Hand-over from the site visit to an equipment rental firm.

They hire out warehouse machines by the week and want a latent fork-lifting mobile robot: a low vehicle that collects a pallet from the floor with its own forks, carries it on its back and sets it down again, with no driver and no station. They plan for 200 a year.

**Load**
- 1000 kg, half on each fork.
- ISO 6780 pallets of 1200 x 1000 mm, open underneath, up to 1200 mm deep as entered.
- Pockets 100 to 120 mm high. Their inner edges are at most 210 mm apart, their outer edges at least 670 mm.
- The body stays clear of the pallet until the pallet is off the floor.

**Size**
- At most 1600 mm long, 1350 mm wide and 320 mm high, to pass their gates and park under racking.
- Turns on the spot within a 1.8 m circle.
- At most 420 kg with battery, for their vans' tail lifts.

**Duty**
- 1.8 m/s loaded on level concrete. Joints have lips of 4 mm, and it may have to start against one.
- An eight-hour shift on one charge.
- Dry halls, 5 to 40 °C, with dust and pallet splinters.

**People**
- Strangers walk in the same aisles. ISO 3691-4 applies, and it must see people whichever way it moves.
- A stop control within reach at every corner.

**Hire life**
- Units are shoved, leaned on and scraped along racking by crews who have never seen them before. No control may stick out where it can be knocked off.
- A push of 400 N fore or aft on the sensor housing must not leave the sensors out of line.
- Between hires, a fitter with hand tools must be able to change the battery, a travel drive or a dented cover.

---

All heights count from the floor. "Home" means forks drawn in and ready to travel.

## What the pallet dictates

**1. The forks carry the load on wheels of their own.** A 1200 deep pallet behind the body has its centre about 800 mm behind the rear casters. Cantilevered forks would need 1000 x 800 / 425 = 1880 kg of robot at the axle, against 420 allowed. Driving the whole body under the pallet fails too, because the pockets are only 100 high. So the forks run out on the floor, raise the pallet, and the body backs under it.

**2. The plan is an E.** Two slots take the forks. A centre prong and two side prongs carry the decks on which the pallet's runners land. The deck is at 190. With the fork tops at 335, a pallet with 120 pockets hangs at 215, 25 above the deck.

**3. The reach has two stages of 700 mm.** The fork tops' middle must travel from 82 behind the drive axle to 1225, which is 1143 mm. One stage would need a slide of about 1143 + 347 over its two blocks = 1490 mm, in a deck 1226 long. Two stages fit a slide of 1184 and give 1400.

## Getting 242 mm of lift out of a 93 mm fork

**4. Two scissors per fork.** A vertical jack has 78 mm between the fork's floor and its lowered top, so it would need at least four telescopic stages. Scissors with arms of 340 mm lift from 93 to 335.

**5. The arms are cranked by 19 mm.** A scissor is weakest when low. At pick-up in a 100 pocket the screw must pull 4.9 kN / (0.152 + 38/340) = 18.6 kN, before friction and the fork's own weight. Straight arms would ask 4.9 / 0.152 = 32 kN. The motor gives 1.9 N m x 25 x 2π / 10 mm, about 25 kN after losses.

**6. The screw pulls.** The 25 x 10 ball screw works in tension and draws its steel bearing block against a welded bulkhead. The thrust bearing holds 55 kN static against the drive's 50 kN peak. The nut sits in a trunnion, so it takes no bending. Arms are S355, 10 thick. At the middle bore they see about 108 MPa at pick-up.

**7. The fork floats.** Two studs ride in upright slots of the carriage, so the fork follows the floor and no pallet weight reaches the rails. At home the tops land on ledges. The scissors close further and draw the fork wheels 25 mm off the floor, with no extra drive.

## Running both forks out together

**8. One 400 W motor, one cross shaft, two roller chains.** Separate motors could skew the pallet. The motor gives 1.27 x 40 x 0.9 / 0.0289 m = 1.6 kN at the slides. Leaf chains over sheaves double the travel, which leaves 0.8 kN at the forks.

**9. The rails sit on machined bars.** Each side's fixed blocks share one milled seat bar, screwed to the wall at three shimmed points. The welded frame therefore needs no milling. Nothing is welded to the ground slide bar.

## Keeping the drive wheels on the floor

**10. Each drive wheel shares a rocker with a front caster.** Two drive wheels and four casters on a rigid frame would leave a driven wheel hanging over a hollow. The pivot lies 170 ahead of the axle and 250 behind the caster's kingpin, so the wheel keeps about 0.6 of the pivot's load. Each 750 W motor drives through 14:1 inside a 180 wheel. Together they push 2 x 2.4 x 14 x 0.95 / 0.09 = 710 N, against about 265 N of rolling drag (2% of 1351 kg).

## Seeing people past a pallet

**11. Three safety scanners.** One hangs in the nose. The front corners step down to 133 high and the wall behind them slants by 20.5 degrees, so it sees sideways. One central rear scanner would look into the forks, so two sit in slots in the rear corners. Ultrasonic sensors watch the fork tips. The brakes alone give 0.74 m/s² loaded, which is 2.7 m from 2 m/s. The nose field is 3.3 m.

**12. Controls are sunk.** The four stop buttons sit in 22 deep pockets, flush with the body. The main switch lies in a well in the deck. The nose's buttons sit 28 deep in a pan, because the key beside them, if left in, stands 26 off its floor. A pan of 14 would do for the buttons, but would leave the key 12 mm out of the flank. Barrels and leads have room behind the pan; the tightest barrel, the key switch's, ends 3 mm short of a bolt's head.

**13. Power and cables.** A 48 V, 30 Ah battery slides into a blind-mate socket in the centre prong. The harness crosses each fork slot in a 60 x 30 box tube. On each side an energy chain carries four cables to the lift motor, which has its driver built in.

## Making 200 a year

Laser, press brake, lathe and mill suit this number; dies would not pay.
- **Frame:** S355 plate, mostly 6 to 20 thick, located by tabs and notches, welded, then coated.
- **Decks:** 4 mm S235. Screw heads sit in wells, so a runner can't catch them.
- **Covers:** 2 mm DC01, bent, welded and powder coated. Each corner is its own piece.
- **Fork bases:** 5 mm S235 channels. The cheeks that guide the rollers are 42CrMo4, and their tracks are milled after welding. Square track corners let a disc cutter run out.
- **Arms:** welded in pairs to a brace, then reamed in line.
- **Scissor pins:** bought hardened shafting, cut and grooved.
- **Bought:** motors, gearboxes, ball screws, rails, chains, casters, tyres, scanners, safety controller, battery.

## Assembly and service

1. Weld, ream and coat the frame.
2. Fit computer, power parts and controllers in the centre prong.
3. Fit idlers, slides and carriages; shim them parallel. Add the cross shaft, then thread and pin the chains.
4. Build each fork on the bench, run it in from the rear and cap its studs.
5. Lower in each rocker with motor, wheel and caster; push its pin in from outside.
6. Fit drivers, battery, corner covers, side panels, bumpers and nose.
7. Close the decks and test stops, brakes and overload.

For a battery, undo the end housing's two screws and the battery's two, then pull it out backward. For a travel drive, take off the side deck and side panel, unplug the harness that runs over the motor and pull it clear, then take off the pin's keeper plate, draw the pin and lift out the module.

## Check against the brief

| Target | Verdict |
|---|---|
| 1000 kg | To be load-tested. On paper, halved: 18.6 kN of 25 kN at the screw, up to 143 kg on fork wheels rated 200 |
| Pockets 100 high | Met on a flat floor: fork top at 93, cable clips on the carriage at 97.6. Missed with the rear casters on a 4 mm lip, which lifts the carriage's rear end by 4 x 1136 / 595 = 7.6, to 104.6; carriage and clips must come 5 lower |
| Pocket edges 210 and 670 | Fits on paper: forks 212 apart, slides with their cable trays 650 overall; docking to 1 mm isn't shown |
| Body clear until the lift | Met: 1400 reach for 1143 needed |
| 1600 x 1350 x 320 | Met: 1423 x 1200 x 276 |
| 1.8 m circle | Met: 1.63 m empty, 1.69 m with a pallet on |
| 420 kg | Met: 351 specified; summing the pieces gives about 367, to be weighed |
| 1.8 m/s | Met: 3000 rpm / 14 x π x 0.18 m = 2.0 m/s |
| 4 mm lip | To be tested. From rest, square against it, the drives fall short, so the robot must back off and meet it at 0.3 m/s, with 61 J for a climb that takes 53 J. At 1.8 m/s there is 2.2 kJ. The shock is unproven at both speeds |
| 8 hours | To be tested; it holds up to an average of 170 W: 1440 Wh / 170 W = 8.5 h. Rolling loaded at 1.8 m/s alone takes 265 x 1.8 = 477 W, so beyond a third of the shift (170 / 477), and sooner once electronics and losses are counted, it needs a larger battery; the renter must tell us that share |
| ISO 3691-4, seeing people whichever way it moves | To be tested; scanners look out from the nose and both rear corners |
| Stop at each corner | Met: four, each within 190 mm of a body corner |
| No control sticking out | Met: even the key, if left in, ends 2 mm behind the flank |
| Shoved, leaned on, scraped | To be tested; the safety edges stand 12 proud and meet racking first, held by glue alone, so they may need a screwed strip |
| 400 N on the housing | To be tested; the mast's foot sees about 168 MPa |
| Hand-tool exchange | Battery: met, four screws. Covers: met, two or three screws each once the deck or hood above is off. Travel drive: to be tested, since the harness over its motor must come out first |
| Dust, 5 to 40 °C | To be tested; rail blocks, ball nut and most ball bearings are sealed or wiped, but the lift screw's thrust bearing is open and relies on the gearbox's pilot to shut out dust. Splinters can reach the scissors' roller tracks, which may need brushes; the centre prong's heat at 40 °C must be worked out |

Weak spots, all still open except the 800 mm pallet, which the brief doesn't ask for:
- The inner pocket edges leave 1 mm on each side, the outer ones 10, so docking must be accurate. Forks and slides must move 4.5 outward, which leaves 5.5 at both.
- The 800 mm wide pallet does not fit.
- Starting square against a 4 mm lip, the rear casters ask about 0.48 x 4.2 kN = 2.0 kN for the pallet alone, and the robot's own weight comes on top. The drives peak at 2.1 kN, which the two together exceed. This one can't stay, so the controller has yet to be programmed to back off about 200 mm and meet the lip at 0.3 m/s, where 0.5 x 1351 x 0.3² = 61 J covers the 53 J climb and takes 61 / (710 - 265) = 0.14 m to gather. If a loaded test shows that this fails, the rear casters need larger wheels, which cost height under the deck.
- The fork base is cut open beside its root wheels, whose axles twist the walls. A floor strip and a 6 mm web tie it there; their stress must be worked out before release, and it needs a load test.

design.py (build123d, millimetres) builds the pieces and their assembly, and ends with product, the parts list, where each made piece names the folder of its shop programs. Its other words: bodies: what moves as one, the first standing still; joins: how the copies of a body hold; joints: a tree, each at 0 in the pose drawn; stops: copies that meet at the end of a range; loops: pins that close a linkage; couples: gears, screws, belts and cables; followers: pushed along until they touch; rolls: how it runs on the floor; springs: their two ends; cables: drawn only; order: each copy with the way it comes from, and how far; show: about six seconds of the product at work; along: threaded on before the wire is fixed; carries: the load of its use; yearly: how many are made in a year; spec: the ratings, loads, sizes and flows of such a product; drives: what moves each axis; tools: tool points with their payload. Part 1 of 5:

FILE: design.py
"""Latent fork-lifting mobile robot for pallets of 1000 kg.

The nose points to -y and the forks leave toward +y. The origin lies on the floor under the drive axle."""

from collections import defaultdict
from math import asin, atan2, cos, degrees, hypot, pi, radians, sin, sqrt, tan

from build123d import *


# ---------------------------------------------------------------- sizes

SIDES = {1: "right", -1: "left"}

# Body
HALF_W, HALF_L, CORNER_R = 588, 613, 110
DECK_Z, DECK_T, DECK_SEAM = 190, 4, 284
BUMPER_W, BUMPER_H, BUMPER_Z = 12, 15, 27
BUMPER_ENDS = (-135, 110)
SKIN, SKIN_R = 2, 2  # sheet and inner bend radius of all covers
SKIRT_Z = 36.5
CLINCH_HOLE = 5.4  # for a self-clinching nut M4
CLEAR = {3: 3.4, 4: 4.5, 5: 5.5, 6: 6.6, 8: 9}
PITCH = {3: 0.5, 4: 0.7, 5: 0.8, 6: 1, 8: 1.25, 12: 1.75}
SUNK = {3: 6.8, 4: 9, 6: 13.5, 8: 18}  # countersinks for ISO 10642

# Welded frame
PLATE, FLOOR_Z, WALL_TOP = 6, 30, 177
FLOOR_TOP, FRAME_TOP = FLOOR_Z + PLATE, WALL_TOP + PLATE
SPINE_X, SPINE_END, SPINE_STEP = 90, 585, 295  # the centre prong
FRONT_Y, FRONT_LOW, FRONT_HALF = -600, 126, 270
BEAM_Y, BEAM_T, BEAM_Z, BEAM_FOOT, BEAM_KNEE = -318, 20, 109, (85, 77), 141
RIB_Y, RIB_T, BAY_RIBS, PIVOT_WALL_Y = -108, 10, (106, 350, 506), (-494, -102)
WHEEL_BAY_X, WHEEL_BAY_Y = 496, 82
END_PLATE_Z, PAD_T, WALL_TAB, WALL_TABS = 100, 10, 40, (-470, 0, 300)
HARNESS_X, HARNESS_Z, HARNESS_D, HARNESS_Y, PRONG_Z, CROSSING_Z = 365, 155, 32, -400, 136, 127
HARNESS_DUCT, DUCT_WALL, DUCT_ENDS, LINER_T = (60, 30), 2, 2, 1  # a box tube across each fork's slot, which stands so far out of the walls
LIGHT_LEAD_Y, BUMPER_LEADS, SWITCH_LEAD, GROMMET_D = -219, (400, 120), (-484, 158), 20
GUARD_X, GUARD_Y, GUARD_L, GUARD_Z, GUARD_SCREWS = 293, 145, 910, 100, [(25, y) for y in (-380, 0, 380)]

# Decks
WELL, TAB, TAB_T = 16, 28, 3
SIDE_WELLS = ((315, 581), (522, 163), (555, -115), (361, -455))
FRONT_WELLS = ((-236, -330), (135, -330), (-68, -275), (68, -275), (-68, 244), (68, 244))
FRONT_HOLES = ((-135, -330), (236, -330), (-68, 271), (68, 271))
LID_WELLS = ((-68, 542), (68, 542))
NOTCH_X, NOTCH_Y = 516, 40
TONGUE_X, ROOT_Y = 92, -314
SWITCH_AT, SWITCH_WELL, SWITCH_Z = (192, -503), (120, 76), 168
ISOLATOR_X, SERVICE_X = 8, -40
LID_T, LID_R, DOOR_Y = 3, 12, 560
DOOR_WINDOWS, DOOR_WINDOW = (68, 126), (126, 46)
STRIP = (12, 330)

# Pallet flap
FLAP_HOLE = (38, -57, 88)
FLAP_Y, FLAP_Z, FLAP_HALF, FLAP_L, FLAP_RISE, FLAP_ANGLE = 74, 177, 33, 120, 12, 8.5
FLAP_HOLES = ((-20, -45), (20, -45))
FLAP_PIN, FLAP_BUSH, FLAP_STOP, FLAP_TRAY_Z, FLAP_TRAY_HALF = 6, 8, (-50, -2), 159, 40
FLAP_SPRING_Y, FLAP_STUD, FLAP_SENSOR_Y, FLAP_SENSOR_Z = 4, -72, -22, 185
SPRING_D, SPRING_WIRE, SPRING_FREE = 11, 1, 42

# Corner covers and side panels
COVER_X, SHELF_Z, SIDE_Y = 314, 133, (-336, 268)
FAN_ANGLE, FAN_END_Y = 20.5, -493  # the wall behind the nose scanner's fan
STOP_Y, STOP_Z, STOP_WINDOW, STOP_DEPTH = (-440, 430), 140, (50, 46), 22
PEEP_X, PEEP_Z, PEEP_D = 463, 110, 14
CORNER_WINDOW_AT, CORNER_WINDOW, CORNER_MARGIN, CORNER_SEAM = (-456, 78), (82, 35), 5, 1.5
SLOT_Z, SLOT_WALL, SLOT_CHAMFER, SILL_X = (60, 101), (520, 545), 55, 353
REAR_SCANNER, REAR_OPTIC, SILL_HOLE, SLOT_WINDOW = (523, 548), (60, 37), 70, (60, 30)
REAR_CASE, REAR_FEET = (80, 56), 47
FRONT_SPACERS, REAR_SPACERS = ((358, -602), (560, -478)), ((505, 300), (400, 528))
SHELF_WELL, SHELF_TAB = (18, 12), (28, 16, 5)
LIGHT_AT, LIGHT, LIGHT_BEZEL, LIGHT_SCREWS = (-219, 132), (200, 26), (222, 38), 107
SIDE_WINDOWS, SIDE_WINDOW = ((-190, 80), (155, 117)), (136, 38)
PANEL_FLANGES, PANEL_FLANGE_X = ((SIDE_Y[0] + 1, -96), (132, SIDE_Y[1] - 1)), 560
PANEL_SCREWS = ((570, -290), (570, -150), (570, 215))

# Nose
NOSE_Y, NOSE_TIP, NOSE_ROOT, FLANK_ANGLE, NOSE_R = -786, 146, 312, 43, 20
NOSE_Z, NOSE_T, NOSE_TOP, NOSE_BUMPER_Z, NOSE_BUMPER_H, WEDGE_TOP = 56, 6, 134, 56, 10, 170
MOUTH, MOUTH_DEPTH = 53, 60
FLANK_L = (NOSE_ROOT - NOSE_TIP) / cos(radians(FLANK_ANGLE))
NOSE_FLOOR = NOSE_Z + NOSE_T
KEYPAD, KEYPAD_Z, KEYPAD_DEPTH, BUTTON_PITCH = (45, 185), (77, 121), 28, 36  # so deep that a key left in its switch stays behind the flank
DISPLAY_BAY, DISPLAY_DEPTH, DISPLAY_FOOT, DISPLAY_TILT = (18, 136), 56, 18, 25
HATCH_AT, HATCH = (180, 97), (52, 40)
NOSE_SPACERS = ((100, -705), (135, -632))
NOSE_BOLTS = ((-230, 100), (-40, 100), (40, 100), (230, 100))
HOOD_Z, HOOD_TOP, BROW_TOP, HOOD_HALF, WING_HALF = 172, 246, 276, 107, 148
BROW_Y, HOOD_STEP_Y, WING_Y, HOOD_BACK = -749, -712, (-690, -670), -640
HOOD_WINDOW_TOP, HOOD_WELLS = 250, ((-40, -660), (40, -660))
MAST_Y, MAST_T, MAST_HALF, SHELF_T = -696, 6, 49, 4  # the bracket in the hood
HOOD_SEAT, HOOD_SEAT_Y, HOOD_RIB = 54, (-688, -644), 20
SCANNER, SCANNER_Z, OPTIC_Y, OPTIC_Z = (96, 86, 42), 166, -742, 120
CAMERA, CAMERA_Y, CAMERA_Z = (80, 24, 24), -768, 222
SCANNER_SCREWS = ((-34, 187), (34, 187))
SOCKET, SOCKET_Y = (98, 58, 45), -745

# Travel drive and casters
WHEEL_D, WHEEL_W, WHEEL_X, HUB_D = 180, 50, 550, 150
AXLE_Z, WHEEL_RATIO = WHEEL_D / 2, 14
ARM_X, ROCKER_T, STAY_X, STAY_T = 500, 15, 380, 10
PIVOT_Y, PIVOT_D, PIVOT_WALL_X, TUBE_D, TUBE_BORE, ROCK = -170, 22, 529, 40, 25, 3
KEEPER_Z, KEEPER_T, KEEPER_PLAY, KEEPER_GROOVE, KEEPER_SCREWS, CUSHION_Y = 118, 5, 0.4, 16, 16, 76
CASTER_X, CASTER_Y, CASTER_H, CASTER_PLATE, CASTER_BOLTS = 440, (-420, 425), 105, 100, 40
CASTER_D, CASTER_TRAIL, CASTER_HOLE = 80, 22, 146
REDUCER_L, REDUCER_BOLTS, OUTPUT_D, OUTPUT_BOLTS = 50, 49, 63, 25  # the reducer's output flange has six M6 on a circle of 50
HUB_WEB, BOND = (38, 46), 0.15  # the tyre's steel band is bonded on with retaining compound
SERVO = {80: dict(pilot=70, circle=90, screw=6, shaft=19, out=35, rotor=44), 60: dict(pilot=50, circle=70, screw=5, shaft=14, out=30, rotor=32)}
SERVO_L = {"wheel": 145, "lift": 158, "reach": 120}  # with brake and encoder
LIFT_DRIVER = (44, 32, 70)  # the driver on the lift motor's side

# Forks; heights count from the floor with the fork's wheels down
# Forks and slides enter pallets that are open underneath, with pockets 100 high whose edges are at most 210 apart inside and at least 670 outside.
FORK_X, FORK_HALF, FORK_NECK, NECK_Y, TOP_ROOT, TOP_END = 192, 81, 74, -110, -310, 474
TOP_HALF, APRON_Y, APRON_H = 86, -56, 40
FORK_LOW, FORK_HIGH, FORK_WORK = 88, 338, (93, 335)  # the top at its two stops, and the range that the controller uses
FORK_LIMITS = (91, 336.5)  # the top where the limit switches trip
FLOAT, FLOAT_SPARE = 25, 8  # the fork drops so far to the floor, and can follow a hollow so much further
BASE_T, BASE_Z, BASE_TOP, BASE_Y, FLOOR_START, FLOOR_END, ROOT_PLATE = 5, 6, 80, (-588, 600), -380, 486, (90, 4)
FLOOR_TIE, FLOOR_WEB, OPENING_R = (-480, -440), 6, 2.5  # the base's floor ahead of the root wheels and between them, and the corners of its openings
BASE_IN, BASE_DECK = FORK_HALF - BASE_T, BASE_Z + BASE_T
ARM_L, ARM_W, ARM_T, ARM_CRANK = 340, 32, 10, 19  # the middle pin lies above the chord, which gives the screw its lever when the fork is low
PIN_D, SEAT_D, ROLLER_D, PORT_D, BUSH_FLANGE, ROLLER_BUSH = 16, 18, 24, 19, 1, 12
CLIP_D, CLIP_GROOVE, PIN_STUB = 12, 1.35, 1.5  # for retaining washers DIN 6799
RUN, SNUG = 0.05, 0.02  # play of a running fit; interference of a bearing's seat (N7)
SCISSOR_Y, PIVOT_IN, CHEEK_H, CHEEK_T, CHEEK_END, TRACK_W = (-271, 109), 17, 36, 8, 466, ROLLER_D + 0.2
LOW_Z = BASE_DECK + PIVOT_IN
BAR_U, INNER_U, LUG_U, OUTER_U, CHEEK_U = 24.5, 36.5, 40.5, 48, 63  # inner faces, from the fork's middle: slider bar, inner arm, foot lug, outer arm, cheek
BAR_T, LUG_T, BRACE, BRACE_AT = 10, 6, (25, 8), (95, 20)
SCREW_Z, SCREW_D, SCREW_LEAD, SCREW_END, LIFT_RATIO, LIFT_GEAR_L = 43, 25, 10, 60, 25, 70
BLOCK, BLOCK_Y, BLOCK_NOSE, BLOCK_SCREWS, BULKHEAD_T, LEAD_HOLE = (120, 60, 60), -298, 56, (50, 21), 15, (36, -22)
RADIAL, THRUST, THRUST_DEPTH = (20, 47, 14), (20, 47, 18), 32  # bearings 7204 B and 51304
LOCKNUT_T, SCREW_KEY, SCREW_KEY_AT, SCREW_TAIL = 10, (5, 5, 25), 73, 87
NUT_D, NUT_CIRCLE, NUT_L, NUT_FLANGE = 40, 51, 73, (48, 62, 12)  # ball nut to DIN 69051
TRUNNION, JOURNAL_D, TRUNNION_AHEAD = (2 * BAR_U - 0.6, 60, 40), 20, 54
CROSSHEAD_Y, CROSSHEAD_H, CROSSHEAD_NOTCH, CROSSHEAD_SCREW, SET_SCREW_U = (-13, 37), 30, 28, 24, 20.5
SWITCH_U, SWITCH_FACE, DUCT, DUCT_Y, DUCT_Z = 55, 14, (4.5, 7), (-295, 465), 44.5
FORK_WHEEL_D, FORK_WHEEL_W, FORK_WHEEL_U, FORK_WHEEL_Y, AXLE_D = 70, 30, 55, (-410, 530), 15
FLOAT_Y, FLOAT_Z, FLOAT_PLAY, STUD_D, FLOAT_CAP, CABLE_Y = (-514, -195), 49, 0.5, 14, (22, 4), -468
LEDGE_Y, LEDGE_U = (-112, -62), 79
PARKED_AT, PARKED_GAP, PARKED_SWITCH = (-575, 95), 3, (12, 45)  # this switch sees the fork's wall only when the fork is home and drawn up


def scissor(top):
    """With the fork's top so high: the angle of an arm's chord."""
    angle = asin((top - DECK_T - PIVOT_IN - LOW_Z) / ARM_L)
    run, crank = ARM_L * cos(angle), 2 * ARM_CRANK * sin(angle)
    return angle, run - crank, run + crank


ARM_ANGLE, SPAN, TOP_SPAN = scissor(DECK_Z - FLOAT)
SPAN_LOW, SPAN_HIGH = scissor(FORK_LOW)[1], scissor(FORK_HIGH)[1]
TOP_PIVOTS = [y + (SPAN - TOP_SPAN) / 2 for y in SCISSOR_Y]
BASE_TRACK, TOP_TRACK, TOP_TRACK_CORNER = (SPAN_HIGH, SPAN_LOW), (scissor(FORK_HIGH)[2] - 1, scissor(FORK_LOW)[2] + 1), 10

# Reach: two stages of 700 on size 15 profile rails
STAGE, OVERRUN, WASHER_T, CARRIAGE_T, GUIDE_H, SLIDE_T = 700, (2, 8), 1, 5, 24, 9
SEAT_ENDS, SEAT_Z, SEAT_T, SHOULDER, SEAT_CORNER, SEAT_ARCH = (110, 176), (32, 75), 7, 8, 6, (86, 37)  # each seat lies between these distances from the bar's middle
SEAT_SCREWS, SHIM, SHIM_T = ((-95, 48), (0, 67), (95, 48)), (20, 22), 2
REACH_RANGE = (-OVERRUN[0], STAGE + OVERRUN[1])
CARRIAGE_X = FORK_X + FORK_HALF + WASHER_T
CARRIAGE_OUT = CARRIAGE_X + CARRIAGE_T
SLIDE_X = CARRIAGE_OUT + GUIDE_H
SLIDE_OUT = SLIDE_X + SLIDE_T
WALL_X = SLIDE_OUT + GUIDE_H + SEAT_T + SHIM_T
WALL_OUT = WALL_X + PLATE
SLIDE_Y, SLIDE_Z, CARRIAGE_Y, CARRIAGE_Z = (-582, 602), (38, 73), (-532, -177), (25, 97)
RAIL_Z, RAIL_L, RAIL_W, RAIL_H, RAIL_PITCH, RAIL_END = 55, 1060, 15, 12.5, 60, 20
OUTER_RAIL_Y, INNER_RAIL_Y = -503, -521
OUTER_USED, INNER_USED = (0, 1, 3, 5, 7, 9, 11, 13, 15, 17), (0, 2, 4, 6, 8, 10, 12, 14, 16, 17)
FRAME_BLOCKS, CARRIAGE_BLOCKS, BLOCK_L, BLOCK_W, BLOCK_HOLES = (235, 525), (-470, -240), 57, 34, 13
SEAT_Y, STOP_SCREW_Y = sum(FRAME_BLOCKS) / 2, SLIDE_Y[0] + 8
BUFFER_D, BUFFER_H, BUFFER_OFF, STOP_BLOCK, REACH_SWITCHES = 16, 16, 10, (29, 40, 20), (-546, 130)  # the switches trip about 30 before either end
BUFFER_LUG_Y = SLIDE_Y[0] + STOP_BLOCK[1] + REACH_RANGE[1] + BUFFER_H
SPIGOT_L, AXLE_THREAD, WHEEL_OFF, WHEEL_T = 5.5, 18, 8, 10  # the axle of a sheave or idler, and that wheel's place on it
SHEAVE_Y, SHEAVE_D, LEAF_H, LEAF_R = (-552, 570), 42, 7.7, 25  # second stage: leaf chain AL322
LEAF_X = SLIDE_X - WHEEL_OFF - WHEEL_T / 2
FRAME_ANCHOR_Y, FRAME_ANCHOR, CARRIAGE_LUGS, CARRIAGE_LUG_T = 400, (36, 10), (-415, -297), 10
LEAF_BOLT, LEAF_HEAD, LEAF_BOLT_IN, TAKE_UP = 40, (9, 15), 12, 18
SHAFT_Y, SHAFT_Z, SHAFT_D, SHAFT_HALF, REACH_RATIO, IDLER_Y = -523, 128, 20, 386, 40, 438  # at full reach the idler's axle still lies inside the energy chain's loop
CHAIN_PITCH, SPROCKET_TEETH, SPROCKET_T, SPROCKET_TIP, CHAIN_W, CHAIN_R = 9.525, 19, 5.3, 31, 8.5, (25, 33)  # first stage: roller chain ISO 06B-1
SPROCKET_R, SPROCKET_X = CHAIN_PITCH / 2 / sin(pi / SPROCKET_TEETH), WALL_X - WHEEL_OFF - SPROCKET_T
CHAIN_X = SPROCKET_X + SPROCKET_T / 2
ANCHOR, ANCHOR_L, ANCHOR_Y, ANCHOR_Z, ANCHOR_SCREW_Z, ANCHOR_SLOT, DRAW_SCREW = 30, 24, (-448, -388), 77, 86, 5, (101, 6)
ANCHOR_EAR, ANCHOR_CHEEK, CHAIN_PIN, CHAIN_PIN_HOLE, CHAIN_CLIP = 9, 2, 3.28, 3.4, (2.3, 6, 0.6)  # the pin of ISO 06B-1, and its clip to DIN 6799
CHAIN_GUIDE, GUIDE_Y, GUIDE_SCREWS = (140, 10, 15), (-415, -90, 160), 52
KEY, KEY_X, FLANGE_BOLTS = (6, 6, 20), (14, 324), 35.5  # keys to DIN 6885
ANGLE_GEAR, ANGLE_FLANGE, ANGLE_FEET, GEAR_SPACER = 70, 60, (43, 22), 18
TRAIL_X, TRAIL_H, TRAIL_R, TRAIL_LOOP, TRAIL_ENDS = 312, 15, 38, -260, (-232, 484)  # the energy chain, 10 x 20 inside, and its ends on the carriage and on the wall
TRAIL_BED, TRAIL_BED_Y, TRAIL_BED_SCREWS = (26, 3), (-185, 505), (-170, 50, 270, 490)
TRAIL_END, TRAIL_END_SCREWS, TRAIL_RISE, TRAIL_CLIPS, TRAIL_LEAD_Y, BUNDLE = (44, 11, 46), 15, 7, (-380, -335), 530, 10.4
TRAIL_GAP = 1.25  # the chain's moving end passes so far over the tray
TRAIL_Z = SLIDE_Z[1] + TRAIL_BED[1] + TRAIL_GAP + TRAIL_H / 2
TRAIL_PLUG_Z = (TRAIL_Z + TRAIL_RISE, TRAIL_Z + TRAIL_RISE + 2 * TRAIL_R)

# Electrics
DRIVER, DRIVER_X, DRIVER_Y, DRIVER_FEET, DRIVER_SOCKETS = (36, 130, 90), (392, 434, 476), 228, 72, (-48, -16, 16, 48)
TRAY, TRAY_Y, TRAY_Z, TRAY_SPACERS = (150, 180), -163, 131, (66, 80)
BOARD, BOARD_HOLES, BOARD_T = (110, 150), (50, 70), 1.6
PLUGS = {  # one for each cable: the way its mouth faces, and its place along that edge of the board
    **{f"{name} {what}": ((s, 0), 20 * k - 40) for s, name in SIDES.items() for k, what in enumerate(("signal trunk", "light bar", "obstacle sensor", "home switch", "end switch"))},
    **{what: ((0, -1), x) for what, x in (("supply", -6), ("speaker", -22), ("start button", 8), ("release button", 22), ("key switch", 36))},
    **{what: ((0, 1), 16 * k - 24) for k, what in enumerate(("battery", "flap switch", "computer", "safety controller"))}}
SAFETY, SAFETY_SCREWS = (110, 120, 30), (40, 45)
COMPUTER, COMPUTER_FEET = (110, 140, 50), 77
BATTERY, BATTERY_Y, BATTERY_FEET, BATTERY_PLUG, BATTERY_PLUG_Z = (160, 486, 120), 313, (50, 250), (48, 24, 20), 118
BATTERY_STOP_Y, BATTERY_SOCKET, BATTERY_SOCKET_FEET = 64, (56, 32, 22), 36
CODE_CAMERA, CODE_FEET = (52, 52, 55), 33
POWER_PARTS, POWER_Y, POWER_FEET, CONTACTOR_Y = {"Power distributor": -56, "Main fuse": 56}, -405, 38, -288
POWER_HEIGHTS = {"Power distributor": 40, "Contactor": 50, "Main fuse": 30}
SPEAKER_FEET, STRAP_AT = 30, (420, 130)

ADD, CUT = Mode.ADD, Mode.SUBTRACT
LOW, HIGH = (Align.CENTER, Align.CENTER, Align.MIN), (Align.CENTER, Align.CENTER, Align.MAX)


# ---------------------------------------------------------------- sketching aids


def rect(x0, x1, y0, y1, r=0, mode=ADD):
    with Locations(((x0 + x1) / 2, (y0 + y1) / 2)):
        if r:
            RectangleRounded(abs(x1 - x0), abs(y1 - y0), r, mode=mode)
        else:
            Rectangle(abs(x1 - x0), abs(y1 - y0), mode=mode)


def windows(size, places, r=2):
    with Locations(*places):
        RectangleRounded(*size, r, mode=CUT)


def holes(d, places):
    with Locations(*places):
        Circle(d / 2, mode=CUT)


def slot(a, b, width, mode=CUT):
    with Locations(((a[0] + b[0]) / 2, (a[1] + b[1]) / 2)):
        SlotCenterToCenter(hypot(b[0] - a[0], b[1] - a[1]), width, rotation=degrees(atan2(b[1] - a[1], b[0] - a[0])), mode=mode)


def four(a, b, at=(0, 0)):
    return [(at[0] + i * a, at[1] + j * b) for i in (-1, 1) for j in (-1, 1)]


def ring(r, count, start=0):
    return [(r * cos(radians(start + k * 360 / count)), r * sin(radians(start + k * 360 / count))) for k in range(count)]


def both(places):
    return [(s * p[0], *p[1:]) for s in SIDES for p in places]


def whole(half):
    """The corners of a symmetric outline, from those of its right half."""
    return [*half, *[(-p[0], *p[1:]) for p in reversed(half)]]


def edges_through(corners, closed=False):
    """Lines through corners (x, y), with an arc at each corner (x, y, radius)."""
    points, arcs, edges = [Vector(c[0], c[1]) for c in corners], [], []
    for k, (c, p) in enumerate(zip(corners, points)):
        if len(c) == 2 or not c[2]:
            arcs.append((p, None, p))
            continue
        back, on = (points[k - 1] - p).normalized(), (points[(k + 1) % len(points)] - p).normalized()
        half = radians(back.get_angle(on)) / 2
        arcs.append((p + back * (c[2] / tan(half)), p + (back + on).normalized() * (c[2] / sin(half) - c[2]), p + on * (c[2] / tan(half))))
    for k, (start, middle, end) in enumerate(arcs):
        if (k or closed) and (start - arcs[k - 1][2]).length > 1e-6:
            edges.append(Edge.make_line(arcs[k - 1][2], start))
        if middle is not None:
            edges.append(Edge.make_three_point_arc(start, middle, end))
    return edges


def outline(corners, mode=ADD):
    face = Face(Wire(edges_through(corners, closed=True)))
    add(face if face.normal_at().Z > 0 else -face, mode=mode)


def bent(corners, t=SKIN, r=SKIN_R):
    """The section of a bent sheet: one face runs through the corners, and the metal lies to its left. A third number is that corner's inner radius."""
    points = [Vector(c[0], c[1]) for c in corners]
    ways = [(b - a).normalized() for a, b in zip(points, points[1:])]
    near, far = [], []
    for k, (c, p) in enumerate(zip(corners, points)):
        before, after = ways[max(k - 1, 0)], ways[min(k, len(ways) - 1)]
        q = p + Vector(-before.Y - after.Y, before.X + after.X) * (t / (1 + before.dot(after)))
        inner, left = c[2] if len(c) > 2 else r, before.cross(after).Z > 0
        radii = (0, 0) if k in (0, len(ways)) else (inner + t, inner) if left else (inner, inner + t)
        near.append((p.X, p.Y, radii[0]))
        far.append((q.X, q.Y, radii[1]))
    outline(near + far[::-1])


def turned(corners):
    """The half section of a round piece, from corners (radius, z)."""
    with BuildSketch(Plane.XZ) as section:
        outline(corners)
    return section.sketch


def bores(d, depth, places, plane=Plane.XY):
    """Flat-bottomed holes that go into the piece from a plane."""
    with Locations(*[plane.location * Pos(*p) for p in places]):
        Cylinder(d / 2, depth, align=HIGH, mode=CUT)


def sunk_holes(d, places, plane):
    """Through holes for countersunk screws whose heads lie flush with a plane."""
    with Locations(*[plane.location * Pos(*p) for p in places]):
        CounterSinkHole(CLEAR[d] / 2, SUNK[d] / 2, counter_sink_angle=90)


def block(x0, x1, y0, y1, z0, z1, mode=ADD):
    with Locations(((x0 + x1) / 2, (y0 + y1) / 2, (z0 + z1) / 2)):
        Box(abs(x1 - x0), abs(y1 - y0), abs(z1 - z0), mode=mode)


def level(z, x=0, y=0):
    return Plane((x, y, z))


def along(x, y=0, z=0):
    """A lengthwise plane: its X and Y are the robot's y and z, and it faces +x."""
    return Plane((x, y, z), (0, 1, 0), (1, 0, 0))


def across(y, x=0, z=0):
    """A crosswise plane: its X and Y are the robot's x and z, and it faces -y."""
    return Plane((x, y, z), (1, 0, 0), (0, -1, 0))


def fan_y(x):
    return FAN_END_Y - (HALF_W - x) * tan(radians(FAN_ANGLE))


def flank(s, depth=0):
    """A point of the nose's right flank, s from its tip and depth behind its skin."""
    a = radians(FLANK_ANGLE)
    return NOSE_TIP + s * cos(a) - depth * sin(a), NOSE_Y + s * sin(a) + depth * cos(a)


def on_flank(s, z, depth=0):
    a = radians(FLANK_ANGLE)
    return Plane((*flank(s, depth), z), (cos(a), sin(a), 0), (sin(a), -cos(a), 0))


def rail_holes(start, used):
    return [start + RAIL_END + k * RAIL_PITCH for k in used]


def block_holes(blocks):
    return [p for y in blocks for p in four(BLOCK_HOLES, BLOCK_HOLES, (y, RAIL_Z))]


def plug_at(name, inset=0):
    """The middle of a plug's mouth on the control board, or a place so far behind it."""
    (i, j), place = PLUGS[name]
    return i * (BOARD[0] / 2 - inset) + abs(j) * place, j * (BOARD[1] / 2 - inset) + abs(i) * place


# The lower switch looks at the top's front pivot, which comes down in front of it. The upper one looks at the nut's front end.
LOWER_SWITCH_Z = FORK_LIMITS[0] - DECK_T - PIVOT_IN - 4 - SWITCH_FACE
UPPER_SWITCH_Y = SCISSOR_Y[0] + scissor(FORK_LIMITS[1])[1] - TRUNNION_AHEAD + TRUNNION[2] / 2 - NUT_L + SWITCH_FACE
NUT_SCREWS, MOTOR_BOLTS = ring(NUT_CIRCLE / 2, 4, 45), ring(SERVO[60]["circle"] / 2, 4, 45)
CHAIN_GUIDES = [(y, SHAFT_Z + r - 0.2 - CHAIN_GUIDE[1] / 2) for r in (-CHAIN_R[1], CHAIN_R[0]) for y in GUIDE_Y]
CHAIN_GUIDE_SCREWS = [(y + j * GUIDE_SCREWS, z) for y, z in CHAIN_GUIDES for j in (-1, 1)]
TRAIL_SCREWS = [[(y + j * TRAIL_END_SCREWS, z) for j in (-1, 1)] for y, z in zip(TRAIL_ENDS, TRAIL_PLUG_Z)]
BATTERY_SCREWS = both([(BATTERY_FEET[0], BATTERY_Y + BATTERY_FEET[1])])
BUTTONS = [sum(KEYPAD) / 2 + (k - 1.5) * BUTTON_PITCH for k in range(4)]
MAST_FOOT, SOCKET_SCREWS = both([(18, MAST_Y + 28)]), both([(36, SOCKET_Y + 36)])
MAST_TOP, SHELF_SCREWS, CAMERA_SCREWS = HOOD_TOP - SKIN - TAB_T, both([(20, CAMERA_Z)]), both([(22, CAMERA_Y)])
DRIVER_SCREWS = both([(x, DRIVER_Y + j * DRIVER_FEET) for x in DRIVER_X for j in (-1, 1)])
FLOOR_SCREWS = {
    "computer": [(0, TRAY_Y + j * COMPUTER_FEET) for j in (-1, 1)],
    "code camera": both([(CODE_FEET, 0)]),
    "power": [(x, POWER_Y + j * POWER_FEET) for x in POWER_PARTS.values() for j in (-1, 1)],
    "contactor": both([(POWER_FEET, CONTACTOR_Y)]),
    "speaker": [(0, POWER_Y + j * SPEAKER_FEET) for j in (-1, 1)],
    "strap": [STRAP_AT],
}


# ---------------------------------------------------------------- welded frame


def make_floor_plate():
    with BuildPart() as floor:
        with BuildSketch():
            outline(whole([(HALF_W, -HALF_L, CORNER_R), (HALF_W, -WHEEL_BAY_Y), (WHEEL_BAY_X, -WHEEL_BAY_Y, 8), (WHEEL_BAY_X, WHEEL_BAY_Y, 8),
                           (HALF_W, WHEEL_BAY_Y), (HALF_W, HALF_L, CORNER_R), (WALL_X, HALF_L), (WALL_X, FRONT_Y), (SPINE_X, FRONT_Y), (SPINE_X, SPINE_END, LID_R)]))
            holes(CASTER_HOLE, both([(CASTER_X, y) for y in CASTER_Y]))
            holes(44, [(0, 0)])  # the code camera looks through
            holes(7, [(0, POWER_Y), *[(x, POWER_Y + y) for x, y in ring(14, 6)]])  # under the speaker
            with Locations(*both([(x, y) for x in (SPINE_X, WALL_X) for y in WALL_TABS])):  # the walls' tabs stand in these notches
                Rectangle(2 * PLATE + 0.2, WALL_TAB + 0.2, mode=CUT)
            holes(5, both(PANEL_SCREWS) + DRIVER_SCREWS + [p for places in FLOOR_SCREWS.values() for p in places])
            holes(6, both(FRONT_SPACERS + REAR_SPACERS) + four(*TRAY_SPACERS, (0, TRAY_Y)) + BATTERY_SCREWS)
            holes(6, both([(ARM_X + ROCKER_T / 2, PIVOT_Y + j * CUSHION_Y) for j in (-1, 1)]))
        extrude(amount=PLATE)
    return floor.part


def shaft_notch():
    """The cross shaft is lowered into the walls from above."""
    slot((SHAFT_Y, SHAFT_Z), (SHAFT_Y, WALL_TOP + 20), SHAFT_D + 4)


def beam_notch():
    """The cross beam is lowered into the walls from above, and welded all round."""
    rect(BEAM_Y - BEAM_T - 0.6, BEAM_Y + 0.6, BEAM_Z, WALL_TOP, mode=CUT)


def wall_tabs():
    for y in WALL_TABS:
        rect(y - WALL_TAB / 2, y + WALL_TAB / 2, FLOOR_Z, FLOOR_TOP)


def duct_window():
    windows([size + 0.4 for size in HARNESS_DUCT], [(HARNESS_Y, CROSSING_Z)], 2 * DUCT_WALL)


def make_side_wall():
    with BuildPart() as wall:
        with BuildSketch():
            outline([(FRONT_Y, FLOOR_TOP), (HALF_L - 2, FLOOR_TOP), (HALF_L - 2, WALL_TOP), (FRONT_Y + 28, WALL_TOP), (FRONT_Y + 28, FRONT_LOW, 4), (FRONT_Y, FRONT_LOW)])
            shaft_notch()
            beam_notch()
            wall_tabs()
            holes(PIVOT_D, [(PIVOT_Y, AXLE_Z)])
            holes(14, [(y, FLOAT_Z + FLOAT) for y in FLOAT_Y])  # for the key of the float caps' screws
            holes(CLEAR[8], [(SEAT_Y + y, z) for y, z in SEAT_SCREWS])
            for y, z in block_holes(FRAME_BLOCKS):  # room for the heads of the blocks' screws
                slot((y, z), (y, z - 10), 9)
            holes(8, [(y, RAIL_Z) for y in REACH_SWITCHES])
            holes(3, CHAIN_GUIDE_SCREWS)
            holes(PIN_D, [(IDLER_Y, SHAFT_Z)])
            duct_window()
            holes(CLEAR[3], TRAIL_SCREWS[1])
            holes(GROMMET_D, [(TRAIL_LEAD_Y, TRAIL_Z + 2 * TRAIL_R)])  # the lift's cables
        extrude(amount=PLATE)
    return wall.part


def make_centre_wall():
    with BuildPart() as wall:
        with BuildSketch():
            outline([(FRONT_Y, FLOOR_TOP), (DOOR_Y - 0.5, FLOOR_TOP), (DOOR_Y - 0.5, WALL_TOP - LID_T), (SPINE_STEP, WALL_TOP - LID_T), (SPINE_STEP, WALL_TOP), (FRONT_Y, WALL_TOP)])
            shaft_notch()
            beam_notch()
            wall_tabs()
            duct_window()
            holes(GROMMET_D, [SWITCH_LEAD])
            holes(PARKED_SWITCH[0], [PARKED_AT])
        extrude(amount=PLATE)
    return wall.part


DUCT_X = (SPINE_X - PLATE - DUCT_ENDS, WALL_OUT + DUCT_ENDS)


def make_harness_duct():
    """Carries the harness over the fork and between the runs of the chain. It is welded on the walls' far sides."""
    with BuildPart() as duct:
        with BuildSketch(along(0)):
            RectangleRounded(*HARNESS_DUCT, 2 * DUCT_WALL)
            windows([size - 2 * DUCT_WALL for size in HARNESS_DUCT], [(0, 0)], DUCT_WALL)
        extrude(amount=(DUCT_X[1] - DUCT_X[0]) / 2, both=True)
    return duct.part


def make_front_wall():
    with BuildPart() as wall:
        with BuildSketch():
            outline(whole([(WALL_OUT, FLOOR_TOP), (WALL_OUT, FRONT_LOW), (FRONT_HALF, FRONT_LOW, 4), (FRONT_HALF, DECK_Z - DECK_T)]))
            holes(6, [*NOSE_BOLTS, *both([(SLIDE_OUT, RAIL_Z)])])
            windows((162, 34), [(0, 147)], 8)  # cables to the nose
        extrude(amount=PLATE)
    return wall.part


def make_cross_beam():
    """One bridge from pivot wall to pivot wall: under the rockers, over the forks and through the centre prong."""
    knee, post = STAY_X - 3, ARM_X + ROCKER_T + 4
    with BuildPart() as beam:
        with BuildSketch():
            outline(whole([(WALL_OUT, BEAM_Z), (WALL_OUT, FLOOR_TOP), (PIVOT_WALL_X, FLOOR_TOP), (PIVOT_WALL_X, WALL_TOP), (post, WALL_TOP), (post, BEAM_FOOT[1], 4),
                           (ARM_X - 4, BEAM_FOOT[1]), (knee, BEAM_FOOT[0], 6), (knee, BEAM_KNEE, 4), (WALL_OUT + 3, BEAM_KNEE, 4), (WALL_OUT + 3, WALL_TOP)]))
            windows((18, 20), both([(CHAIN_X, SHAFT_Z + SPROCKET_TIP - 4)]), 6)  # the chains' upper runs
            windows((42, 32), both([(59, PRONG_Z + 4)]), 6)
        extrude(amount=BEAM_T)
    return beam.part


def make_rocker_rib():
    with BuildPart() as rib:
        with BuildSketch():
            rect(WALL_OUT, PIVOT_WALL_X, FLOOR_TOP, WALL_TOP)
            rect(ARM_X - 4, ARM_X + ROCKER_T + 4, AXLE_Z - 40, 2 * WALL_TOP, 4, CUT)
            rect(WALL_X, HARNESS_X + 20, BEAM_KNEE, WALL_TOP - 8, 5, CUT)  # the harness
        extrude(amount=RIB_T)
    return rib.part


def make_pivot_wall():
    """Takes the rocker's pin, and runs on under the deck's front corner."""
    with BuildPart() as wall:
        with BuildSketch():
            rect(*PIVOT_WALL_Y, FLOOR_TOP, WALL_TOP)
            rect(STOP_Y[0] - 20, STOP_Y[0] + 20, STOP_Z - 18, 2 * WALL_TOP, 10, CUT)  # room for the stop button
            holes(PIVOT_D, [(PIVOT_Y, AXLE_Z)])
            holes(6, [(PIVOT_Y + j * KEEPER_SCREWS, KEEPER_Z) for j in (-1, 1)])
            holes(GROMMET_D, [(LIGHT_LEAD_Y, HARNESS_Z)])
        extrude(amount=PLATE)
    return wall.part


def make_bearing_pad():
    with BuildPart() as pad:
        with BuildSketch():
            rect(SHAFT_Y - FLANGE_BOLTS - 11, SHAFT_Y + FLANGE_BOLTS + 11, SHAFT_Z - 26, SHAFT_Z + 16, 4)
            shaft_notch()
            holes(8, [(SHAFT_Y + j * FLANGE_BOLTS, SHAFT_Z) for j in (-1, 1)])
        extrude(amount=PAD_T)
    return pad.part


def make_bay_rib():
    with BuildPart() as rib:
        with BuildSketch():
            outline([(WALL_OUT, FLOOR_TOP), (490, FLOOR_TOP), (490, 116, 10), (556, 165), (556, WALL_TOP), (WALL_OUT, WALL_TOP)])
            rect(WALL_X, 460, HARNESS_Z - HARNESS_D / 2, HARNESS_Z + HARNESS_D / 2, 5, CUT)
        extrude(amount=PLATE)
    return rib.part


def make_caster_bridge():
    with BuildPart() as bridge:
        with BuildSketch():
            rect(WALL_OUT - CASTER_X, 55, BAY_RIBS[1] - CASTER_Y[1], BAY_RIBS[2] - PLATE - CASTER_Y[1])
            holes(8, four(CASTER_BOLTS, CASTER_BOLTS))
        extrude(amount=10)
    return bridge.part


def make_gearbox_shelf():
    with BuildPart() as shelf:
        with BuildSketch():
            Rectangle(2 * (SPINE_X - PLATE), ANGLE_GEAR + 10)
            holes(6, four(*ANGLE_FEET))
        extrude(amount=PLATE)
    return shelf.part


def make_battery_bar():
    with BuildPart() as bar:
        with BuildSketch():
            Rectangle(2 * (SPINE_X - PLATE), TAB)
            holes(5, [(x, 0) for x, _ in LID_WELLS])
        extrude(amount=PLATE)
    return bar.part


def make_battery_stop():
    """The battery's front feet slide under it, and its plug goes through it into the socket."""
    with BuildPart() as stop:
        with BuildSketch():
            rect(PLATE - SPINE_X, SPINE_X - PLATE, FLOOR_TOP, BATTERY_PLUG_Z + 26)
            rect(-BATTERY_FEET[0] - 10, BATTERY_FEET[0] + 10, FLOOR_TOP, FLOOR_TOP + 4.3, mode=CUT)
            windows((BATTERY_PLUG[0] + 4, BATTERY_PLUG[1] + 4), [(0, BATTERY_PLUG_Z)], 3)
            holes(5, both([(BATTERY_SOCKET_FEET, BATTERY_PLUG_Z)]))
        extrude(amount=PLATE)
    return stop.part


def make_buffer_lug():
    with BuildPart() as lug:
        with BuildSketch():
            outline([(WALL_X, RAIL_Z - 18), (WALL_X, RAIL_Z + 18), (WALL_X - 19, RAIL_Z + 10, 3), (WALL_X - 19, RAIL_Z - 10, 3)])
            holes(6, [(WALL_X - BUFFER_OFF, RAIL_Z)])
        extrude(amount=PAD_T)
    return lug.part


def make_frame_anchor():
    """Reaches from the floor's edge under the slide, and holds the fixed ends of both leaf chains."""
    half, t = FRAME_ANCHOR[0] / 2, FRAME_ANCHOR[1]
    with BuildPart() as anchor:
        with BuildSketch():
            rect(LEAF_X - 5.5, WALL_X, -half, half)
        extrude(amount=t)
        for way in (-1, 1):
            bores(6, LEAF_BOLT_IN + 4, [(0, 0)], Plane((LEAF_X, way * half, t / 2), z_dir=(0, way, 0)))
    return anchor.part


def make_slot_end_plate():
    with BuildPart() as plate:
        with BuildSketch():
            outline([(DECK_SEAM, END_PLATE_Z, 4), (WALL_X, END_PLATE_Z), (WALL_X, WALL_TOP), (DECK_SEAM, WALL_TOP)])
        extrude(amount=PLATE)
    return plate.part


def make_top_frame():
    """Carries the decks. Its four tongues are the ledges on which the fork tops hang."""
    inner_ledge, outer_ledge, back = FORK_X - LEDGE_U, FORK_X + LEDGE_U, ROOT_Y - 2
    with BuildPart() as frame:
        with BuildSketch():
            outline(whole([
                (60, BEAM_Y - BEAM_T), (77, -345), (WALL_X, -345, 6), (WALL_X, -504), (510, -504), (HALF_W - 2, -476), (HALF_W - 2, -96), (PIVOT_WALL_X, -96),
                (PIVOT_WALL_X, -482, 8), (STAY_X - 4, -482, 8), (STAY_X - 4, PIVOT_Y - 60), (WALL_OUT, PIVOT_Y - 30),
                (WALL_OUT, RIB_Y - RIB_T - 6, 6), (STAY_X + 20, RIB_Y - RIB_T - 6), (STAY_X + 20, RIB_Y + 6), (WALL_OUT, RIB_Y + 6, 6), (WALL_OUT, 94, 6), (HALF_W - 2, 94),
                (HALF_W - 2, HALF_L - 2, CORNER_R - 2), (DECK_SEAM, HALF_L - 2), (DECK_SEAM, LEDGE_Y[1]),
                (outer_ledge, LEDGE_Y[1]), (outer_ledge, LEDGE_Y[0]), (DECK_SEAM, LEDGE_Y[0]), (DECK_SEAM, back), (SPINE_X, back), (SPINE_X, LEDGE_Y[0]),
                (inner_ledge, LEDGE_Y[0]), (inner_ledge, LEDGE_Y[1]), (SPINE_X, LEDGE_Y[1]), (SPINE_X, SPINE_STEP)]))
            rect(-78, 78, -256, 226, 8, CUT)
            rect(-50, 50, CONTACTOR_Y - 24, -240, 8, CUT)  # over the contactor
            for s in SIDES:
                rect(s * 360, s * 498, 116, 334, 10, CUT)
                slot((s * 480, REAR_SPACERS[0][1]), (s * REAR_SPACERS[0][0], REAR_SPACERS[0][1]), 14)  # for the driver
                slot((s * FRONT_SPACERS[1][0], FRONT_SPACERS[1][1]), (s * FRONT_SPACERS[1][0], -HALF_L), 14)  # for the driver
                rect(s * 360, s * 540, 360, 490, 10, CUT)
            holes(14, both(REAR_SPACERS[1:]))  # for the driver
            holes(12, both(PANEL_SCREWS))  # for the driver
            holes(5, both(SIDE_WELLS) + list(FRONT_WELLS))
        extrude(amount=PLATE)
        sunk_holes(4, both([(GUARD_X + x, GUARD_Y + y) for x, y in GUARD_SCREWS]), level(PLATE))
    return frame.part


def make_ledge_pad():
    with BuildPart() as pad:
        with BuildSketch():
            RectangleRounded(18, LEDGE_Y[1] - LEDGE_Y[0] - 10, 2)
        extrude(amount=TAB_T)
    return pad.part


# ---------------------------------------------------------------- decks


def make_side_deck():
    with BuildPart() as deck:
        with BuildSketch():
            outline([(DECK_SEAM, -HALF_L, 4), (HALF_W, -HALF_L, CORNER_R), (HALF_W, -NOTCH_Y), (NOTCH_X, -NOTCH_Y, 3), (NOTCH_X, NOTCH_Y, 3),
                     (HALF_W, NOTCH_Y), (HALF_W, HALF_L, CORNER_R), (DECK_SEAM, HALF_L, 10)])
            windows((WELL, WELL), SIDE_WELLS)
        extrude(amount=DECK_T)
    return deck.part


def make_front_deck():
    with BuildPart() as deck:
        with BuildSketch():
            outline(whole([(DECK_SEAM - 1, -HALF_L, 4), (DECK_SEAM - 1, ROOT_Y - 1), (TONGUE_X, ROOT_Y - 1), (TONGUE_X, SPINE_STEP - 12), (TONGUE_X - 12, SPINE_STEP - 12), (TONGUE_X - 12, SPINE_STEP)]))
            windows((WELL, WELL), FRONT_WELLS)
            holes(11, FRONT_HOLES)
            windows(SWITCH_WELL, [SWITCH_AT], 3)
            rect(-FLAP_HOLE[0], *FLAP_HOLE, 2, CUT)
        extrude(amount=DECK_T)
    return deck.part


def make_screw_tab():
    """The floor of a screw well, welded under its deck."""
    with BuildPart() as tab:
        with BuildSketch():
            RectangleRounded(TAB, TAB, 3)
            holes(CLEAR[5], [(0, 0)])
        extrude(amount=TAB_T)
    return tab.part


def make_deck_strip():
    with BuildPart() as strip:
        Box(*STRIP, TAB_T, align=LOW)
    return strip.part


def pan(length, width, depth):
    """A folded box without a lid: its floor's underside at z = 0, and its walls round an opening of length x width."""
    with BuildPart() as box:
        for plane, a, b in ((Plane.XZ, length, width), (Plane.YZ, width, length)):
            with BuildSketch(plane):
                bent([(-a / 2 - SKIN, depth), (-a / 2 - SKIN, 0), (a / 2 + SKIN, 0), (a / 2 + SKIN, depth)])
            extrude(amount=b / 2 - SKIN_R, both=True)
    return box.part


def make_switch_well():
    with BuildPart() as well:
        add(pan(*SWITCH_WELL, DECK_Z - DECK_T - SWITCH_Z + SKIN))
        bores(22.3, SKIN, [(ISOLATOR_X, 0)], level(SKIN))
        bores(19.2, SKIN, [(SERVICE_X, 0)], level(SKIN))
    return well.part


def make_battery_lid():
    with BuildPart() as lid:
        with BuildSketch():
            outline(whole([(SPINE_X, SPINE_STEP + 1), (SPINE_X, SPINE_END, LID_R)]))
            windows((WELL, WELL), LID_WELLS)
        extrude(amount=LID_T)
    return lid.part


def make_battery_door():
    with BuildPart() as door:
        with BuildSketch(level(SKIRT_Z)):
            bent([(SPINE_X, DOOR_Y), (SPINE_X, SPINE_END), (-SPINE_X, SPINE_END), (-SPINE_X, DOOR_Y)], r=LID_R - SKIN)
        extrude(amount=WALL_TOP - LID_T - SKIRT_Z)
        with BuildSketch(across(SPINE_END)):
            with Locations(*[(0, z) for z in DOOR_WINDOWS]):
                RectangleRounded(*DOOR_WINDOW, 4)
        extrude(amount=SKIN, mode=CUT)
    return door.part


def pane(size, margin=8):
    """A plate that closes a window from behind."""
    with BuildPart() as plate:
        with BuildSketch():
            RectangleRounded(size[0] + 2 * margin, size[1] + 2 * margin, 3)
        extrude(amount=SKIN)
    return plate.part


def make_door_panel():
    return pane((DOOR_WINDOW[0], DOOR_WINDOW[1] + DOOR_WINDOWS[1] - DOOR_WINDOWS[0]), 6)


# ---------------------------------------------------------------- pallet flap


def swung(point, angle):
    """Where a point of the tray lies on the flap when this has risen by the angle."""
    a = radians(angle)
    return point[0] * cos(a) - point[1] * sin(a), point[0] * sin(a) + point[1] * cos(a)


def make_flap():
    """Drawn level, about its hinge."""
    with BuildPart() as flap:
        with BuildSketch(across(10)):
            bent(whole([(FLAP_HALF, -14), (FLAP_HALF, FLAP_RISE)]))
        extrude(amount=FLAP_L + 10 - SKIN - SKIN_R)
        with BuildSketch(along(0)):
            bent([(0, FLAP_RISE), (-FLAP_L, FLAP_RISE), (-FLAP_L, -12)])
        extrude(amount=FLAP_HALF - SKIN - SKIN_R, both=True)
        with BuildSketch(along(0)):
            Circle(FLAP_BUSH / 2)
            with Locations(tuple((a + b) / 2 for a, b in zip(FLAP_STOP, swung(FLAP_STOP, FLAP_ANGLE)))):
                travel = Vector(FLAP_STOP) - Vector(swung(FLAP_STOP, FLAP_ANGLE))
                SlotCenterToCenter(travel.length - 0.4, FLAP_PIN + 0.5, rotation=degrees(atan2(travel.Y, travel.X)))
        extrude(amount=FLAP_HALF, both=True, mode=CUT)
        bores(6, SKIN, [(0, FLAP_STUD)], level(FLAP_RISE))
        bores(4, SKIN, FLAP_HOLES, level(FLAP_RISE))
    return flap.part


def make_flap_tray():
    top = DECK_Z - DECK_T
    with BuildPart() as tray:
        with BuildSketch(across(FLAP_HOLE[2])):
            bent([(-FLAP_TRAY_HALF, top), (-FLAP_TRAY_HALF, FLAP_TRAY_Z), (FLAP_TRAY_HALF, FLAP_TRAY_Z), (FLAP_TRAY_HALF, top)])
        extrude(amount=FLAP_HOLE[2] - FLAP_HOLE[1])
        bores(FLAP_PIN + 0.2, 2 * FLAP_TRAY_HALF, [(FLAP_Y, FLAP_Z), (FLAP_Y + FLAP_STOP[0], FLAP_Z + FLAP_STOP[1])], along(FLAP_TRAY_HALF))
        bores(6, SKIN, [(0, FLAP_SPRING_Y)], level(FLAP_TRAY_Z + SKIN))
        bores(8.2, SKIN, [(0, FLAP_SENSOR_Y)], level(FLAP_TRAY_Z + SKIN))
    return tray.part


FLAP_GRIP = 2 * FLAP_TRAY_HALF + 0.2
FLAP_PIN_SECTION = [(0, -2), (4.7, -2), (5, -1.7), (5, 0), (3, 0), (3, FLAP_GRIP), (2.5, FLAP_GRIP), (2.5, FLAP_GRIP + 0.75), (3, FLAP_GRIP + 0.75),
                    (3, FLAP_GRIP + 2.5), (2.5, FLAP_GRIP + 3), (0, FLAP_GRIP + 3)]

def make_flap_pin():
    with BuildPart() as pin:
        revolve(turned(FLAP_PIN_SECTION))
    return pin.part


SPRING_L = FLAP_Z - FLAP_TRAY_Z - SKIN + (FLAP_RISE - SKIN) / cos(radians(FLAP_ANGLE)) + (FLAP_Y - FLAP_SPRING_Y - SPRING_D / 2) * tan(radians(FLAP_ANGLE))


def make_flap_spring():
    with BuildPart() as spring:
        Cylinder(SPRING_D / 2, SPRING_L, align=LOW)
        Hole(SPRING_D / 2 - SPRING_WIRE)
    return spring.part


# ---------------------------------------------------------------- corner covers and side panels


def other_hand(part):
    with BuildPart() as mirrored:
        add(part)
        mirror(about=Plane.YZ, mode=Mode.REPLACE)
    return mirrored.part


def side_windows(size, places, r=4):
    """Openings in the robot's right side."""
    with BuildSketch(along(HALF_W)) as openings:
        with Locations(*places):
            RectangleRounded(*size, r)
    extrude(openings.sketch, amount=-SKIN, mode=CUT)


def make_right_front_skirt():
    with BuildPart() as skirt:
        with BuildSketch(level(SKIRT_Z)):
            bent([(COVER_X, -HALF_L), (HALF_W, -HALF_L), (HALF_W, SIDE_Y[0])], r=CORNER_R - SKIN)
        extrude(amount=WALL_TOP - SKIRT_Z)
        block(COVER_X, HALF_W, -HALF_L, FAN_END_Y, SHELF_Z, WALL_TOP, CUT)
        side_windows(STOP_WINDOW, [(STOP_Y[0], STOP_Z)], 2)
        side_windows(CORNER_WINDOW, [CORNER_WINDOW_AT])
        bores(PEEP_D, SKIN, [(PEEP_X, PEEP_Z)], across(-HALF_L))
        bores(9, SKIN, [(BUMPER_LEADS[0], SKIRT_Z)], across(-HALF_L))  # the bumper's lead
    return skirt.part


def make_left_front_skirt():
    return other_hand(make_right_front_skirt())


def make_front_shelf():
    x, y = HALF_W - SKIN, -HALF_L + SKIN
    with BuildPart() as shelf:
        with BuildSketch():
            outline([(COVER_X, y), (x, y, CORNER_R - SKIN), (x, -470), (545, -470, 4), (538, fan_y(538) + 3, 4), (COVER_X, fan_y(COVER_X) + 3)])
            windows(SHELF_WELL, FRONT_SPACERS[:1], 1)
            holes(CLEAR[6], FRONT_SPACERS[1:])
        extrude(amount=SKIN)
    return shelf.part


def make_shelf_tab():
    """The floor of the shelf's screw well."""
    with BuildPart() as tab:
        with BuildSketch():
            RectangleRounded(*SHELF_TAB[:2], 3)
            holes(CLEAR[6], [(0, 0)])
        extrude(amount=SHELF_TAB[2])
    return tab.part


def make_fan_wall():
    with BuildPart() as wall:
        with BuildSketch():
            rect(0, (HALF_W - SKIN - COVER_X) / cos(radians(FAN_ANGLE)), 0, WALL_TOP - SHELF_Z)
        extrude(amount=SKIN)
    return wall.part


def make_button_pocket():
    with BuildPart() as pocket:
        add(pan(*STOP_WINDOW, STOP_DEPTH))
        bores(22.3, SKIN, [(0, 0)], level(SKIN))  # for a 22 mm button, IEC 60947-5-1
    return pocket.part


def make_right_rear_band():
    with BuildPart() as band:
        with BuildSketch(level(SLOT_Z[1])):
            bent([(HALF_W, SIDE_Y[1]), (HALF_W, HALF_L), (COVER_X, HALF_L)], r=CORNER_R - SKIN)
        extrude(amount=WALL_TOP - SLOT_Z[1])
        side_windows(STOP_WINDOW, [(STOP_Y[1], STOP_Z)], 2)
    return band.part


def make_left_rear_band():
    return other_hand(make_right_rear_band())


def make_rear_skirt():
    with BuildPart() as skirt:
        with BuildSketch():  # it ends short of the slot, where the reach slide leaves
            bent([(HALF_W, SIDE_Y[1]), (HALF_W, HALF_L), (SILL_X, HALF_L)], r=CORNER_R - SKIN)
        extrude(amount=SLOT_Z[0] - SKIRT_Z)
    return skirt.part


def slot_plate(inset):
    """The floor or ceiling of the rear scanner's slot, reaching so far behind its wall."""
    x, y = SLOT_WALL[0] - inset, SLOT_WALL[1] - inset
    cut = max(SLOT_CHAMFER - inset * 1.8, 6)
    outline([(x, SIDE_Y[1]), (HALF_W - SKIN, SIDE_Y[1]), (HALF_W - SKIN, HALF_L - SKIN, CORNER_R - SKIN), (SILL_X, HALF_L - SKIN), (SILL_X, y), (x - cut, y), (x, y - cut)])


def make_rear_sill():
    with BuildPart() as sill:
        with BuildSketch():
            slot_plate(4)
            holes(SILL_HOLE, [REAR_SCANNER])
        extrude(amount=SKIN)
    return sill.part


REAR_SCANNER_SCREWS = [(REAR_SCANNER[0] + x, REAR_SCANNER[1] + y) for x, y in ring(REAR_FEET, 2, 135)]


def make_rear_ceiling():
    with BuildPart() as ceiling:
        with BuildSketch():
            slot_plate(26)
            holes(CLEAR[6], REAR_SPACERS)
            holes(REAR_OPTIC[0] + 1, [REAR_SCANNER])
            holes(CLINCH_HOLE, REAR_SCANNER_SCREWS)
        extrude(amount=SKIN)
    return ceiling.part


def make_slot_wall():
    x, y = SLOT_WALL
    with BuildPart() as wall:
        with BuildSketch():
            bent([(HALF_W - SKIN, SIDE_Y[1] + SKIN), (x, SIDE_Y[1] + SKIN), (x, y - SLOT_CHAMFER), (x - SLOT_CHAMFER, y), (SILL_X + 4, y)])
        extrude(amount=SLOT_Z[1] - SLOT_Z[0])
        with BuildSketch(Plane((x - SLOT_CHAMFER / 2, y - SLOT_CHAMFER / 2, (SLOT_Z[1] - SLOT_Z[0]) / 2), (-1, 1, 0), (1, 1, 0))):  # behind the scanner
            RectangleRounded(*SLOT_WINDOW, 2)
        extrude(amount=SKIN, both=True, mode=CUT)
    return wall.part


def make_right_side_panel():
    """Stands behind the bumpers and leans on the top frame. With the deck off it is unscrewed from above and lifted out."""
    x = PANEL_FLANGE_X
    with BuildPart() as panel:
        with BuildSketch(across(SIDE_Y[1] - 1)):
            bent([(x, FLOOR_TOP), (HALF_W, FLOOR_TOP), (HALF_W, FRAME_TOP)])
        extrude(amount=SIDE_Y[1] - SIDE_Y[0] - 2)
        y0, y1 = PANEL_FLANGES[0][1], PANEL_FLANGES[1][0]
        block(x, HALF_W, y0, y1, FLOOR_TOP, FLOOR_TOP + 6, CUT)  # no flange beside the wheel
        block(HALF_W - SKIN, HALF_W, y0 + 2, y1 - 2, FLOOR_TOP, WALL_TOP)
        side_windows((LIGHT[0] + 0.6, LIGHT[1] + 0.6), [LIGHT_AT], 3)
        side_windows(SIDE_WINDOW, SIDE_WINDOWS, 6)
        bores(4.2, SKIN, [(LIGHT_AT[0] + j * LIGHT_SCREWS, LIGHT_AT[1]) for j in (-1, 1)], along(HALF_W))
        bores(CLEAR[5], SKIN, PANEL_SCREWS, level(FLOOR_TOP + SKIN))
        bores(10, SKIN, [(BUMPER_LEADS[1], FLOOR_TOP)], along(HALF_W))  # the bumper's lead
    return panel.part


def make_left_side_panel():
    return other_hand(make_right_side_panel())


def make_antenna_window():
    return pane(SIDE_WINDOW)


CORNER_PANE = (CORNER_WINDOW[0] - CORNER_SEAM) / 2 + CORNER_MARGIN


def make_corner_window():
    """One of the window's two panes."""
    return pane((CORNER_PANE - 2 * CORNER_MARGIN, CORNER_WINDOW[1]), CORNER_MARGIN)


def make_nose_hatch():
    return pane(HATCH, 6)


LENS_FLANGE, LENS_POCKET, LENS_NOSE = (2 * LIGHT_SCREWS + 12, 36, 6), (190, 16, 4), 4


def make_light_lens():
    with BuildPart() as lens:
        Box(*LENS_FLANGE, align=LOW)
        with BuildSketch(level(LENS_FLANGE[2])):
            RectangleRounded(*LIGHT, 3)
        extrude(amount=LENS_NOSE)
        with BuildSketch():  # room for the lamps
            RectangleRounded(*LENS_POCKET[:2], 5)
        extrude(amount=LENS_POCKET[2], mode=CUT)
        with Locations(*both([(LIGHT_SCREWS, 0)])):
            Hole(2.25)
    return lens.part


def make_light_bezel():
    with BuildPart() as bezel:
        with BuildSketch():
            RectangleRounded(*LIGHT_BEZEL, 4)
            windows((LIGHT[0] + 0.6, LIGHT[1] + 0.6), [(0, 0)], 3)
        extrude(amount=SKIN)
    return bezel.part


LIGHT_BOARD = (2 * LIGHT_SCREWS + 12, 24)


def make_light_board():
    with BuildPart() as board:
        with BuildSketch():
            Rectangle(*LIGHT_BOARD)
            holes(3.2, both([(LIGHT_SCREWS, 0)]))
        extrude(amount=BOARD_T)
    return board.part
